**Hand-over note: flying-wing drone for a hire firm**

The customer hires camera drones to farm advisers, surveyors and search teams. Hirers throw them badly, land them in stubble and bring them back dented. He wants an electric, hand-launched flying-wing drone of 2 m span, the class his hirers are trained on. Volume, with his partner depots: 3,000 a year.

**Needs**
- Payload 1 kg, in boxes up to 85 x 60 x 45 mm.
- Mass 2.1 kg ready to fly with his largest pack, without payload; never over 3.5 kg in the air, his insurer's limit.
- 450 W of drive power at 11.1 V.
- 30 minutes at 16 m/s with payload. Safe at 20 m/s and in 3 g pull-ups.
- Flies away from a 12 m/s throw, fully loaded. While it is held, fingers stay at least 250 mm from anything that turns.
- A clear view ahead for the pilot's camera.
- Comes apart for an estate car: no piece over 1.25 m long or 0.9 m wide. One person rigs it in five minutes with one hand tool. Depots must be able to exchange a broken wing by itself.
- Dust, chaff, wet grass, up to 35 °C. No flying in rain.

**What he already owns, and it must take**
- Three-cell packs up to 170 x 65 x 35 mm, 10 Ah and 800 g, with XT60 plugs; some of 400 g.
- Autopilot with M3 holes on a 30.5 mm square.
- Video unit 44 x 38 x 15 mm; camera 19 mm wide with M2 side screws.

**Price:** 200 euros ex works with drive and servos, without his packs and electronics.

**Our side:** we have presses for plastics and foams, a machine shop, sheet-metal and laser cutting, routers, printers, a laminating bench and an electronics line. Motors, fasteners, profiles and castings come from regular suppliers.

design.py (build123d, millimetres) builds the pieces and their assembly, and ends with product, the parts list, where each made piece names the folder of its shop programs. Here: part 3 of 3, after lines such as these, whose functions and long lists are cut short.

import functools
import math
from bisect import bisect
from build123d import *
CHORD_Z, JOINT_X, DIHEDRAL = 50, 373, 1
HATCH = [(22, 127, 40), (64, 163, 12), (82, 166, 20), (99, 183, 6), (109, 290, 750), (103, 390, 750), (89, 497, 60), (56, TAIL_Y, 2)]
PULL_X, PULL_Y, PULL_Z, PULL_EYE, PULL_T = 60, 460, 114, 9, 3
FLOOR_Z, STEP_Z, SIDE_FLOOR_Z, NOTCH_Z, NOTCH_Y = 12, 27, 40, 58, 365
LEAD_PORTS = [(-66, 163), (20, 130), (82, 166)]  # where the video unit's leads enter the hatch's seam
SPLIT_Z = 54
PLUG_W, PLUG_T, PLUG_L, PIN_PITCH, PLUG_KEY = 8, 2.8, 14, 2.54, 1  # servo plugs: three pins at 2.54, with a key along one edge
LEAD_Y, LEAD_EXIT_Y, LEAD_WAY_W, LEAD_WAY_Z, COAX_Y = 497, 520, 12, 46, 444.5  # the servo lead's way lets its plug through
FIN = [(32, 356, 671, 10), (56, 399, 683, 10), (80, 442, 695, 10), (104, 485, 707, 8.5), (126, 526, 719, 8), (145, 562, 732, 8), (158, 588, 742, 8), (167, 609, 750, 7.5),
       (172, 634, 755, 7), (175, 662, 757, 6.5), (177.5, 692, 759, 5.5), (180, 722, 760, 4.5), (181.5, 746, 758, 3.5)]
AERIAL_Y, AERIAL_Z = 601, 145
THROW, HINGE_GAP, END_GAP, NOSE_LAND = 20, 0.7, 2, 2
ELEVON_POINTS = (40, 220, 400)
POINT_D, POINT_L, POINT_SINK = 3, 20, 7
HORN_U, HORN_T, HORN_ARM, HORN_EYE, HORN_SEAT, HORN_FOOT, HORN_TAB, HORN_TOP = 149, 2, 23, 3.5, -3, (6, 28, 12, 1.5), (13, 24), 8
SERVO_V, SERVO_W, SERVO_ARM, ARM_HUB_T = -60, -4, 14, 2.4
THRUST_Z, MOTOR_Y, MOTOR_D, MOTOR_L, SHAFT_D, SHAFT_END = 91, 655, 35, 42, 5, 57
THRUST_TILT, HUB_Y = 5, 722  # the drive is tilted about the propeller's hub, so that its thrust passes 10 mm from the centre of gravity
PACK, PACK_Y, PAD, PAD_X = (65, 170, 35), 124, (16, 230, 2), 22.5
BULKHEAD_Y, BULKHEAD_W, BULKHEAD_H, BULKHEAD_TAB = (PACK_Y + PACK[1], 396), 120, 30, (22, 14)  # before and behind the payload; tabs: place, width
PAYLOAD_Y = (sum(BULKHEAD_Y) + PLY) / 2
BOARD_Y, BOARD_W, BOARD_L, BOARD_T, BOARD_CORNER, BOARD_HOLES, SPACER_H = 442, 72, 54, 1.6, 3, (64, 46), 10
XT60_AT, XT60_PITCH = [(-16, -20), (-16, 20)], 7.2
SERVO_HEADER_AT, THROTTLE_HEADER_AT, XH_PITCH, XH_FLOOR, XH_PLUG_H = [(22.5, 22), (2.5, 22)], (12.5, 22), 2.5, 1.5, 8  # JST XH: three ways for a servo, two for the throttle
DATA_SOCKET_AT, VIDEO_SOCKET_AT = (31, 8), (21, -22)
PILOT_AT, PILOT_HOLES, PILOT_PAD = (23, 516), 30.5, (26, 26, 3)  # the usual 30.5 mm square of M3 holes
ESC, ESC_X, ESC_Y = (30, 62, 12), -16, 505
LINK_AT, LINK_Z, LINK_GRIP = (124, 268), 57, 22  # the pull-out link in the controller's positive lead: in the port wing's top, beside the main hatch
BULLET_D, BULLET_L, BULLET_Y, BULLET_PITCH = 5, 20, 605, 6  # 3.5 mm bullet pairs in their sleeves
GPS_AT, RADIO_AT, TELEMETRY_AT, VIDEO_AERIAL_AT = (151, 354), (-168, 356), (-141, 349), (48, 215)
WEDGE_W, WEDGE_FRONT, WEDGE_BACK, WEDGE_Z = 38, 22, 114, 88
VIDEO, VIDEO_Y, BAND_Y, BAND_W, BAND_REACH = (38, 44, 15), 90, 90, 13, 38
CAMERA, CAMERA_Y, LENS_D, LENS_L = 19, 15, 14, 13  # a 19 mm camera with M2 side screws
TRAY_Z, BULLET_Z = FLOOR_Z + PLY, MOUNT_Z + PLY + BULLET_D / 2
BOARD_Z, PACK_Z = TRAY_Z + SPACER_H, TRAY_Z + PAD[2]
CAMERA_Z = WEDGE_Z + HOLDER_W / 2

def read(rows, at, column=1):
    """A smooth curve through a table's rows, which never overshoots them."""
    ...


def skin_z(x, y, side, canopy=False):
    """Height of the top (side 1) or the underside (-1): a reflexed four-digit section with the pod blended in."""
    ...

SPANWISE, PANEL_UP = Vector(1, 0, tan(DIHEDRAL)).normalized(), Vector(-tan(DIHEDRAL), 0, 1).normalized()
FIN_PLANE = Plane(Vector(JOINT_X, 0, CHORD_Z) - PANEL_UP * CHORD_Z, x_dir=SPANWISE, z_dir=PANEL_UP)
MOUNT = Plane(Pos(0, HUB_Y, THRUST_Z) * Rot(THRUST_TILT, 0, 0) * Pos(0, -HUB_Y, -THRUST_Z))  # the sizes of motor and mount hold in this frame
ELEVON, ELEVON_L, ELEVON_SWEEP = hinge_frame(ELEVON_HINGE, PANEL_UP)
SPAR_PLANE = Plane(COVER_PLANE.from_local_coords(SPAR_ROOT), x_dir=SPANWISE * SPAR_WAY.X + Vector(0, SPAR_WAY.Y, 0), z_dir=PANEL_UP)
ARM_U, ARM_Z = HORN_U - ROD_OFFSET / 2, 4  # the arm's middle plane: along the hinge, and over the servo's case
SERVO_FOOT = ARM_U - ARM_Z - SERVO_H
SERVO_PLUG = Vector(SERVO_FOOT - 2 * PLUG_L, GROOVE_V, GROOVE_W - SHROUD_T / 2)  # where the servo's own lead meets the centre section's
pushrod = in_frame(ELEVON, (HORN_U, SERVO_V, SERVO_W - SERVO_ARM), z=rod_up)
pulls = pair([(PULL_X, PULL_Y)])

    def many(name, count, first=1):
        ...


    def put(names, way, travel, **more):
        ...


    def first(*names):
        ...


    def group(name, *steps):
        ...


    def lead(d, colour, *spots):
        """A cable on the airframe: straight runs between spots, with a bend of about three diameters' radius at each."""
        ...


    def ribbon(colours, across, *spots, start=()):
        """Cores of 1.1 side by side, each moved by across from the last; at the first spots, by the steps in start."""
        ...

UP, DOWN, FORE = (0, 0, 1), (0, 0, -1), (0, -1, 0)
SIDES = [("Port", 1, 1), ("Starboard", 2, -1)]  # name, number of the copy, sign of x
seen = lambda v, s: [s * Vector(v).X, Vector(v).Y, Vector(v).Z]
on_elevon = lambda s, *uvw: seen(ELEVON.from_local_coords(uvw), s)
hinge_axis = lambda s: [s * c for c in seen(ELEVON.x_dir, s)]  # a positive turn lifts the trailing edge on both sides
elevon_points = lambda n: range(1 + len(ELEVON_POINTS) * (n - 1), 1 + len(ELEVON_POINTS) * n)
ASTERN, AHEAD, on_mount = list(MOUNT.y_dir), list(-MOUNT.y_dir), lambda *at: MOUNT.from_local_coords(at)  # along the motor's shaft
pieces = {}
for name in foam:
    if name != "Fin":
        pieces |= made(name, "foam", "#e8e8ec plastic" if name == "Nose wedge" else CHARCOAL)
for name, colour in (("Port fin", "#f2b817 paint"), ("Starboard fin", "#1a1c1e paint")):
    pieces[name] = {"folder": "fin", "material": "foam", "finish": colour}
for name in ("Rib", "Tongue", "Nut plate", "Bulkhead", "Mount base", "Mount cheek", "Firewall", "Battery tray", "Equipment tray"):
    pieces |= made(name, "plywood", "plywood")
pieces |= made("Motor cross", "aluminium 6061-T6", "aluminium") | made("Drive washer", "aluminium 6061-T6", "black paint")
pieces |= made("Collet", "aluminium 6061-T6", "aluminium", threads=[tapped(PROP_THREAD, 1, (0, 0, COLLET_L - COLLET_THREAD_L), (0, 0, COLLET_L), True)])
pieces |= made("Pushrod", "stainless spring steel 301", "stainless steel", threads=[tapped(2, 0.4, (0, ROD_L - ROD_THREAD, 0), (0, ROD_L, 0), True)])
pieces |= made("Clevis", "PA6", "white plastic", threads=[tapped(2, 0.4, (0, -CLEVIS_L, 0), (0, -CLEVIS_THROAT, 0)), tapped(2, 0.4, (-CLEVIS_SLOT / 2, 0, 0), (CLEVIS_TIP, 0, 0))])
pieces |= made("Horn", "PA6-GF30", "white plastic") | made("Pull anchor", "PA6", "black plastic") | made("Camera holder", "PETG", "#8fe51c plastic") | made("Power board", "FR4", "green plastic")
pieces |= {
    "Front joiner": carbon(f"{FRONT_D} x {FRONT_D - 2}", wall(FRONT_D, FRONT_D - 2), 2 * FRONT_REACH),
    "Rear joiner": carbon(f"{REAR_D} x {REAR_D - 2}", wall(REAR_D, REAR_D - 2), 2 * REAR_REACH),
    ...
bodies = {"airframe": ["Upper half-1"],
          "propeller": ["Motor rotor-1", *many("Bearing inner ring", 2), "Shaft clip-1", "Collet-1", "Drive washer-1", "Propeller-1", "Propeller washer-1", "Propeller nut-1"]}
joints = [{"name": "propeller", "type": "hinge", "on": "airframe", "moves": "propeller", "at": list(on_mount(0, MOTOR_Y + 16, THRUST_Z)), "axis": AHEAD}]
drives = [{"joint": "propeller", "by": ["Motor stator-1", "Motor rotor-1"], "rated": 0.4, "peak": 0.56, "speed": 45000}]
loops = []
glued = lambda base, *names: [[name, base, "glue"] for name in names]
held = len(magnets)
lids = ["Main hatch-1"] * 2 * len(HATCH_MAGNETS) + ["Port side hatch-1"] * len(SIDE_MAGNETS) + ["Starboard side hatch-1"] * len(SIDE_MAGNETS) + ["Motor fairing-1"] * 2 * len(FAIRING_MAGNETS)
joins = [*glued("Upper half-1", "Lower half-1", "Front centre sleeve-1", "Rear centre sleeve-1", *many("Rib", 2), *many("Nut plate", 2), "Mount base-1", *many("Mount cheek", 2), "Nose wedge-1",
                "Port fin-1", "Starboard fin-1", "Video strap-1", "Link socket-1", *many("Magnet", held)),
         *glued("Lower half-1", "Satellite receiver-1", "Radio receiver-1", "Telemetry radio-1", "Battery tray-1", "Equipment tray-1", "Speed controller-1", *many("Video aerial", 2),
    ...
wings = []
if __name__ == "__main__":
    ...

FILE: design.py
    for side, n, s in SIDES:
        low, panel, elevon, cover = side.lower(), f"{side} panel-1", f"{side} elevon-1", f"{side} wing cover-1"
        out, back, along, below = (s, 0, 0), seen(ELEVON.y_dir, s), seen(ELEVON.x_dir, s), seen(-ELEVON.z_dir, s)
        bodies |= {f"{low} elevon": [elevon, f"Horn-{n}", *(f"Hinge blade-{k}" for k in elevon_points(n))],
                   f"{low} servo arm": [f"Servo output-{n}", f"Servo arm-{n}", f"Arm screw-{n}"], f"{low} pushrod": [f"Pushrod-{n}", f"Clevis-{n}", f"Clevis screw-{n}", f"Clevis nut-{n}"]}
        joints += [{"name": f"{low} elevon", "type": "hinge", "on": "airframe", "moves": f"{low} elevon", "at": on_elevon(s, ELEVON_POINTS[1], 0, 0), "axis": hinge_axis(s), "range": [-THROW, THROW]},
                   {"name": f"{low} servo", "type": "hinge", "on": "airframe", "moves": f"{low} servo arm", "at": on_elevon(s, ARM_U - ARM_Z, SERVO_V, SERVO_W), "axis": hinge_axis(s)},
                   {"name": f"{low} pushrod", "type": "hinge", "on": f"{low} servo arm", "moves": f"{low} pushrod", "at": on_elevon(s, ARM_U, SERVO_V, SERVO_W - SERVO_ARM), "axis": hinge_axis(s)}]
        loops += [{"between": [f"{low} pushrod", f"{low} elevon"], "at": on_elevon(s, HORN_U, 0, -HORN_ARM), "axis": hinge_axis(s)}]
        drives += [{"joint": f"{low} elevon", "by": [f"Servo case-{n}", f"Servo output-{n}"], "rated": 0.2, "peak": 0.45, "speed": 300}]
        joins += [*glued(panel, cover, f"Front panel sleeve-{n}", f"Rear panel sleeve-{n}", f"Spar-{n}", f"Rib-{n + 2}", f"Servo case-{n}", *(f"Hinge fork-{k}" for k in elevon_points(n))),
                  *glued(f"Rib-{n + 2}", f"Tongue-{n}"), *glued(cover, f"Tongue-{n}", f"Servo plug-{n}"),
                  *glued(elevon, f"Horn-{n}", *(f"Hinge blade-{k}" for k in elevon_points(n))), *[[f"Panel nut-{n}", f"Nut plate-{n}", how] for how in ("press", "glue")],
                  [f"Servo arm-{n}", f"Servo output-{n}", "press"],  # a spline under the arm's screw
                  [f"Servo socket-{n}", f"Servo plug-{n}", "press"], [f"Servo lead plug-{n}", f"Servo header-{n}", "press"]]
        wings += [group(f"{low} frame", first(f"Rib-{n + 2}"), put([f"Front panel sleeve-{n}", f"Rear panel sleeve-{n}", f"Tongue-{n}"], out, 40), put(f"Spar-{n}", seen(SPAR_PLANE.x_dir, s), 30)),
                  put(f"@{low} frame", out, 250), put(f"Panel washer-{n}", DOWN, 60), put(f"Panel screw-{n}", DOWN, 60),
                  group(f"{low} elevon", first(elevon), put(f"Horn-{n}", below, 30), *(put([f"Hinge fork-{k}", f"Hinge blade-{k}"], [-c for c in back], POINT_L + 5) for k in elevon_points(n))),
                  group(f"{low} panel", first(panel), put(f"@{low} elevon", back, 120)),
                  put(f"@{low} panel", seen(PANEL_UP, s), 150), put(cover, seen(-PANEL_UP, s), 60),
                  group(f"{low} servo", first(f"Pushrod-{n}"), {"put": [f"Servo arm-{n}"], "along": f"Pushrod-{n}"}, *(put(f"{name}-{n}", seen(pushrod.y_dir, s), 20) for name in ("Clevis nut", "Clevis")),
                        put([f"Servo case-{n}", f"Servo output-{n}"], [-c for c in along], 20), put(f"Arm screw-{n}", along, 12)),
                  put(f"@{low} servo", below, 50), put(f"Clevis screw-{n}", along, 12),
                  group(f"{low} plug", first(f"Servo plug-{n}"), put(f"Servo socket-{n}", along, 15)), put(f"@{low} plug", below, 30)]

    def lid_steps(lid):
        """The main hatch leaves its seat tail first, and then draws its tongue out; the other lids lift straight off."""
        name, main = lid[:-2].lower(), lid == "Main hatch-1"
        way = {"turn": {"at": [0, HATCH[0][1], 90], "axis": [1, 0, 0], "angle": 10}, "path": [[0, 12, 2], [0, 0, 120]]} if main else {"from": UP, "travel": 80}
        return [group(name, first(lid), put([f"Magnet-{held + k}" for k, owner in enumerate(lids, 1) if owner == lid], DOWN, 10), *[put(many("Pull anchor", 2), DOWN, 60)] * main), {"put": [f"@{name}"], **way}]

    # The waxed joiners are the jig: they stay in the sleeves while the centre and each panel are glued round them, so all sleeves set at one pitch; the ribs, which are all alike, keep it within the sleeves' play.
    # At the field a panel slides on, its screw goes in, and its servo is plugged by hand to the loose end of the centre's lead, which is then laid in the open groove under the panel.
    # The motor is bought assembled, each bullet pair is plugged together in place, and the leads of servos, aerial and link are laid in their ways before the belly is glued on
    order = [
        first("Upper half-1"), put("Link socket-1", UP, 60),
        *[step for _, n, _ in SIDES for step in (group(f"nut plate {n}", first(f"Nut plate-{n}"), put(f"Panel nut-{n}", UP, 10)), put(f"@nut plate {n}", DOWN, 70))],
        group("centre frame", first("Rib-1"), put(["Front centre sleeve-1", "Rear centre sleeve-1"], (-1, 0, 0), 30), put("Rib-2", (-1, 0, 0), 30), put(["Front joiner-1", "Rear joiner-1"], (1, 0, 0), 1000)),
        put("@centre frame", DOWN, 80),
        group("equipment tray", first("Equipment tray-1"), put(many("Spacer", 4), UP, 15), put(many("Tray screw", 4), DOWN, 15)),
        group("belly", first("Lower half-1"), put("@equipment tray", UP, 60), put("Battery tray-1", UP, 60), put([*many("Bulkhead", 2), *many("Battery pad", 2)], UP, 60),
              put(["Speed controller-1", "Damping pad-1", *many("Video aerial", 2)], UP, 60)),
        put("@belly", DOWN, 90),
        put(many("Magnet", held), UP, 70),
        group("motor", first("Motor stator-1"), put(["Bearing outer ring-1", "Bearing inner ring-1"], AHEAD, 12), put(["Bearing outer ring-2", "Bearing inner ring-2"], ASTERN, 12),
              put("Motor rotor-1", ASTERN, 45), put("Shaft clip-1", (-1, 0, 0), 25), put("Motor cross-1", AHEAD, 10), put(many("Motor screw", 4), AHEAD, 15)),
        group("motor mount", first("Firewall-1"), put(many("Firewall nut", 4), AHEAD, 12), put("Mount base-1", -MOUNT.z_dir, 12), put("Mount cheek-1", (1, 0, 0), 12), put("Mount cheek-2", (-1, 0, 0), 12),
              put("@motor", ASTERN, 30), put(many("Cross screw", 4), ASTERN, 70)),
        put("@motor mount", UP, 80), put(many("Phase connector", 3), UP, 70),
        group("power board", first("Power board-1"), put(["Battery inlet-1", "Controller outlet-1", *many("Servo header", 2), "Throttle header-1"], UP, 15)),
        put("@power board", UP, 110), put("Autopilot-1", UP, 110), put(many("Board screw", 4), UP, 110),
        put(["Controller plug-1", *many("Servo lead plug", 2), "Throttle plug-1", "Satellite receiver-1", "Radio receiver-1", "Telemetry radio-1"], UP, 100),
        put("Port fin-1", (1, 0, 0), 200), put("Starboard fin-1", (-1, 0, 0), 200),
        *wings,
        put("Radio aerial-1", (-1, 0, 0), 20),
        put("Nose wedge-1", UP, 50), put("Video unit-1", UP, 40), put("Video strap-1", UP, 50),
        group("camera", first("Camera holder-1"), put("Camera-1", FORE, 30), put("Camera screw-1", (1, 0, 0), 12), put("Camera screw-2", (-1, 0, 0), 12)),
        put("@camera", UP, 40),
        put("Collet-1", ASTERN, 25), put("Drive washer-1", ASTERN, 45), put("Propeller-1", ASTERN, 30), put("Propeller washer-1", ASTERN, 20), put("Propeller nut-1", ASTERN, 20),
        {"put": ["Battery-1"], "turn": {"at": [0, PACK_Y + 3, PACK_Z + 3], "axis": [1, 0, 0], "angle": 11}, "path": [[0, 25, 5], [0, 0, 120]]},
        {"put": [*many("Battery strap", 2), *many("Payload strap", 2)], "in_place": "wound"}, put("Battery plug-1", UP, 100),
        *[step for lid in dict.fromkeys(lids[::-1]) for step in lid_steps(lid)],
        put("Link plug-1", UP, 40),
    ]

    # Rails and who they feed:
    #   11.1 V, 50 A   battery > XT60 inlet > two 40 A fuses side by side and four shunts on the power board > XT60 outlet > pull-out link in the positive lead > speed controller > three phase leads with bullets > motor (12 and 14 AWG)
    #   11.1 V, 0.8 A  battery > a 1.5 A fuse that feeds nothing else > two-pin socket > video unit > coax > camera
    #   5 V, 3 A       battery > its own 4 A fuse > step-down converter on the power board > two servos (1 A each at stall; each has its own driver and potentiometer),
    #                  and by the eight-way lead > autopilot > satellite receiver, radio receiver, telemetry radio
    #   Signals        the eight-way lead brings current and voltage to the autopilot, and takes two servo pulses and the throttle back to the three keyed headers;
    #                  a serial lead joins autopilot and video unit. The motor is sensorless and is braked by its controller.
    #   Stop           the autopilot cuts the throttle when disarmed or without signal; the pull-out link cuts the motor's power alone, and pulling the battery plug isolates all.
    #                  The pack has no protection chip, which would cut the servos in flight: the controller turns the motor down at 3.2 V a cell.
    top = BOARD_Z + BOARD_T
    cup_z, header_z, esc_z, slot_z, notch_z = top + 27.5, top + XH_FLOOR + XH_PLUG_H, STEP_Z + 5, THRUST_Z - 20, NOTCH_Z + 3.5
    (inlet_x, inlet_y), (_, outlet_y), data_socket, video_socket, throttle, *headers = [(x, BOARD_Y + y) for x, y in [*XT60_AT, DATA_SOCKET_AT, VIDEO_SOCKET_AT, THROTTLE_HEADER_AT, *SERVO_HEADER_AT]]
    video_back, video_z = VIDEO_Y + VIDEO[1] / 2, WEDGE_Z + VIDEO[2] - 5
    SERVO_CORES = ("brown", "red", "orange")
    cables = []
    # All leads pass the payload's room along its walls or on the hatch's ledge; the pack's own have 70 mm of slack there for its travel, which is left out
    for pole, colour, z in ((-1, "black", 71), (1, "red", 76)):
        x, y = inlet_x + pole * XT60_PITCH / 2, PACK_Y + PACK[1] - 8
        cables += [lead(4, colour, (x, y, PACK_Z + PACK[2]), (x, y, z), (-66, y, z), (-66, inlet_y, z), (x, inlet_y, z), (x, inlet_y, cup_z)),
                   *[lead(4, colour, (x, outlet_y, cup_z), (x, outlet_y, 72), (x, ESC_Y - 14, 72), (x, ESC_Y - 14, esc_z), (x, ESC_Y, esc_z))] * (pole < 0)]
    # The controller's red lead goes forward along the bay's port wall, out by the air's window to the pull-out link, and back
    to_link = lambda along_x, pin_y: [(along_x, BULKHEAD_Y[0] - 2, 52), (along_x, pin_y, 42), (LINK_AT[0], pin_y, 42), (LINK_AT[0], pin_y, LINK_Z - 3.5)]
    cables += [lead(4, "red", (x, outlet_y, cup_z), (x, outlet_y, 72), (40, outlet_y, 72), (44, outlet_y - 32, 52), *to_link(44, LINK_AT[1] - XT60_PITCH / 2)),
               lead(4, "red", (x, ESC_Y, esc_z), (x, ESC_Y - 14, esc_z), (x, ESC_Y - 14, 52), (50, ESC_Y - 14, 52), *to_link(50, LINK_AT[1] + XT60_PITCH / 2))]
    for k, colour in ((-1, "black"), (0, "red"), (1, "yellow")):
        x, close, back, rise = k * BULLET_PITCH, k * 3.4, BULLET_Y + BULLET_L, ESC_Y + ESC[1] + 9.5
        cables += [lead(3, colour, (ESC_X + x, ESC_Y + ESC[1], esc_z), (ESC_X + x, rise, esc_z), (ESC_X + x, rise, 55), on_mount(x, BULLET_Y - 8, BULLET_Z), on_mount(x, BULLET_Y, BULLET_Z)),
                   lead(3, colour, *(on_mount(*at) for at in ((x, back, BULLET_Z), (x, back + 5, BULLET_Z), (close, back + 16, slot_z), (close, MOTOR_Y, slot_z), (close, MOTOR_Y + 4.5, THRUST_Z - MOTOR_D / 2 + 0.3))))]
    for (side, n, s), (x, y) in zip(SIDES, headers):
        lead_z, in_groove = LEAD_WAY_Z + 2, lambda u: on_elevon(s, u, SERVO_PLUG.Y, SERVO_PLUG.Z)
        # On both headers the signal (orange) is pin 1, toward -x, and ground (brown) is pin 3; the port lead so makes a half twist over the board
        twist = [((x + 42) / 2, y + 11, 43)] * (side == "Port")
        from_pins = [(-XH_PITCH, 0, 0), (-1.2, 0, 0), (-1.2, s * 1.2, 0), *[(0, 0, 2)] * len(twist)]
        cables += [*ribbon(SERVO_CORES, (s * 1.2, -1.2, 0), (x, y, header_z), (x, y, 42), (x, y + 11, 42), *twist, (s * 42, y + 11, 42), (s * 42, LEAD_Y, 42), (s * 54, LEAD_Y, lead_z), (s * 262, LEAD_Y, lead_z),
                           (s * 325, LEAD_EXIT_Y, lead_z), (s * JOINT_X, LEAD_EXIT_Y, lead_z - 0.5), in_groove(-12), in_groove(SERVO_PLUG.X - PLUG_L), start=from_pins),
                   *ribbon(SERVO_CORES, (0, -1.25, 0), in_groove(SERVO_PLUG.X + PLUG_L), in_groove(SERVO_FOOT))]

    def to_pilot(dx, dy, z):
        """Down from that height into a socket of the autopilot."""
        return [(PILOT_AT[0] + dx, PILOT_AT[1] + dy, h) for h in (z, STEP_Z + PILOT_PAD[2] + BOARD_T + 4)]

    def under_hatch(port, dx=0):
        """Down the hatch's seam, and along the groove under its rim."""
        x, y = port
        return [(x + dx, y - 2.8, skin_z(x, y - 2.8, 1) + 7), (x + dx, y - 2.8, NOTCH_Z + 1.5), (x * 0.7 + dx, y + 40, NOTCH_Z + 1.5)]

    for port, s in zip(LEAD_PORTS[::2], (-1, 1)):
        x, y = s * VIDEO_AERIAL_AT[0], VIDEO_AERIAL_AT[1] + 14
        cables += [lead(2, "#ece6e0", (s * 13, video_back + 4, video_z), (s * 13, video_back + 11, video_z), (s * 44, 130, 91), *under_hatch(port), (x, y + 16, 52), (x, y + 16, FLOOR_Z + 4), (x, y, FLOOR_Z + 4))]
    harness = lambda dx: [(dx * 3, video_back, video_z), (dx * 3, video_back + 7 - 1.5 * dx, video_z), *under_hatch(LEAD_PORTS[1], dx)[:2],
                          (18 + dx, 146, NOTCH_Z + 1.5), (54 + dx, 200, 64), (56 + dx, 300, 65.5), (56 + dx, 400, 65.5)]
    side_lead = lambda d, colour, x, y, z, *on: lead(d, colour, (x, y, SIDE_FLOOR_Z + z), (x, y, notch_z), *on)
    cables += [
        *(lead(1.1, colour, *harness(dx), (video_socket[0] + end, video_socket[1], 65.5), (video_socket[0] + end, video_socket[1], top + 2)) for colour, dx, end in (("red", -1.3, -1), ("white", -0.1, 1))),
        lead(1.3, "#ece6e0", *harness(1.2), (55, 490, 65.5), *to_pilot(15.5, 3, 65.5)),
        lead(1.2, "black", (5, VIDEO_Y - VIDEO[1] / 2, WEDGE_Z + 8), (5, 61, WEDGE_Z + 8), (22, 56, 93), (25, 40, 70), (24, 22, 54), (10, 14, 58), (0, CAMERA_Y + 1.5, 76), (0, CAMERA_Y + 1.5, CAMERA_Z - CAMERA / 2)),
        lead(3, "grey", (*data_socket, top + 1.5), (*data_socket, 66), *to_pilot(0, -15.5, 66)),
        *ribbon(("white", "black"), (1.2, 0, 0), (*throttle, header_z), (*throttle, 42), (throttle[0], 478, 42), (-6, ESC_Y - 12, esc_z), (-6, ESC_Y, esc_z)),
        lead(2.5, "grey", (GPS_AT[0] - 14, NOTCH_Y, SIDE_FLOOR_Z + 3), (129, NOTCH_Y, SIDE_FLOOR_Z + 3), (129, NOTCH_Y, notch_z), (52, NOTCH_Y, notch_z), (52, 400, 63), (52, 488, 63), *to_pilot(15.5, -3, 63)),
        side_lead(2, "grey", TELEMETRY_AT[0], NOTCH_Y - 3, 6, (-51, NOTCH_Y - 3, notch_z), (-51, 400, 63), (-48, 500, 63), *to_pilot(-15.5, -4, 63)),
        side_lead(2, "grey", RADIO_AT[0], NOTCH_Y, 4, (-53.5, NOTCH_Y, notch_z), (-53.5, 400, 63), (-50, 504, 63), *to_pilot(-15.5, 4, 63)),
        side_lead(1.1, "black", RADIO_AT[0] + 3, NOTCH_Y + 3, 4, (-56, NOTCH_Y + 3, notch_z), (-56, 420, notch_z), (-55, COAX_Y, SPLIT_Z - 2), (-JOINT_X - 1, COAX_Y, SPLIT_Z - 2), (-JOINT_X - 2, COAX_Y, 76),
                  (-JOINT_X - 6, COAX_Y + 1, 81), (-JOINT_X - 6, 520, 104), seen(FIN_PLANE.from_local_coords((read(FIN, AERIAL_Z, 3) / 2 + 1.5, AERIAL_Y - 4, AERIAL_Z)), -1)),
    ]

    # The hatch is lifted by a loop of cord through each anchor's eye
    for x, y in pulls:
        loop = lead(2, "#e0404c", *[(x + dx, y + dy, PULL_Z) for dx, dy in ((0, 0), (7.5, 0), (9, -28), (-9, -28), (-7.5, 0), (0, 0))])
        cables += [loop | {"finish": "#e0404c fabric"}]

    def fly(turns, port, starboard, seconds):
        return {"move": {"propeller": 360 * turns, "port elevon": port, "starboard elevon": starboard}, "seconds": seconds, "steady": True}

    product = {
        "name": "FX-79 Buffalo flying wing", "yearly": 3000,
        "pieces": pieces, "bodies": bodies, "joins": joins, "joints": joints, "loops": loops, "drives": drives, "cables": cables, "order": order,
        "balances": True,
        "tools": [{"on": "Battery tray-1", "at": [0, PAYLOAD_Y, TRAY_Z], "payload_kg": 1}],
        "show": [fly(1, 0, 0, 0.8), fly(4, THROW, THROW, 1), fly(8, -THROW, -THROW, 1.2), fly(12, THROW, -THROW, 1.1), fly(16, -THROW, THROW, 1.2), fly(18, 0, 0, 0.8)],
        "carries": [{"on": ["Battery tray-1"], "newtons": round(3 * 9.81 * (0.8 + 1))}],  # pack and payload at 3 g
        "spec": {"size": [2000, 862, None], "grams": 2100, "volts": 11.1, "watts": 450,
                 # At 3 g, as made and with its payload, each panel lifts up to 35 N; the propeller pushes with 20 N
                 "loads": [*({"on": f"{side} panel-1", "newtons": 35, "way": UP, "at": [s * 620, 540, round(skin_z(620, 540, 1), 1)]} for side, _, s in SIDES),
                           {"on": "Propeller-1", "newtons": 20, "way": AHEAD, "at": [0, HUB_Y, THRUST_Z]}]},
    }
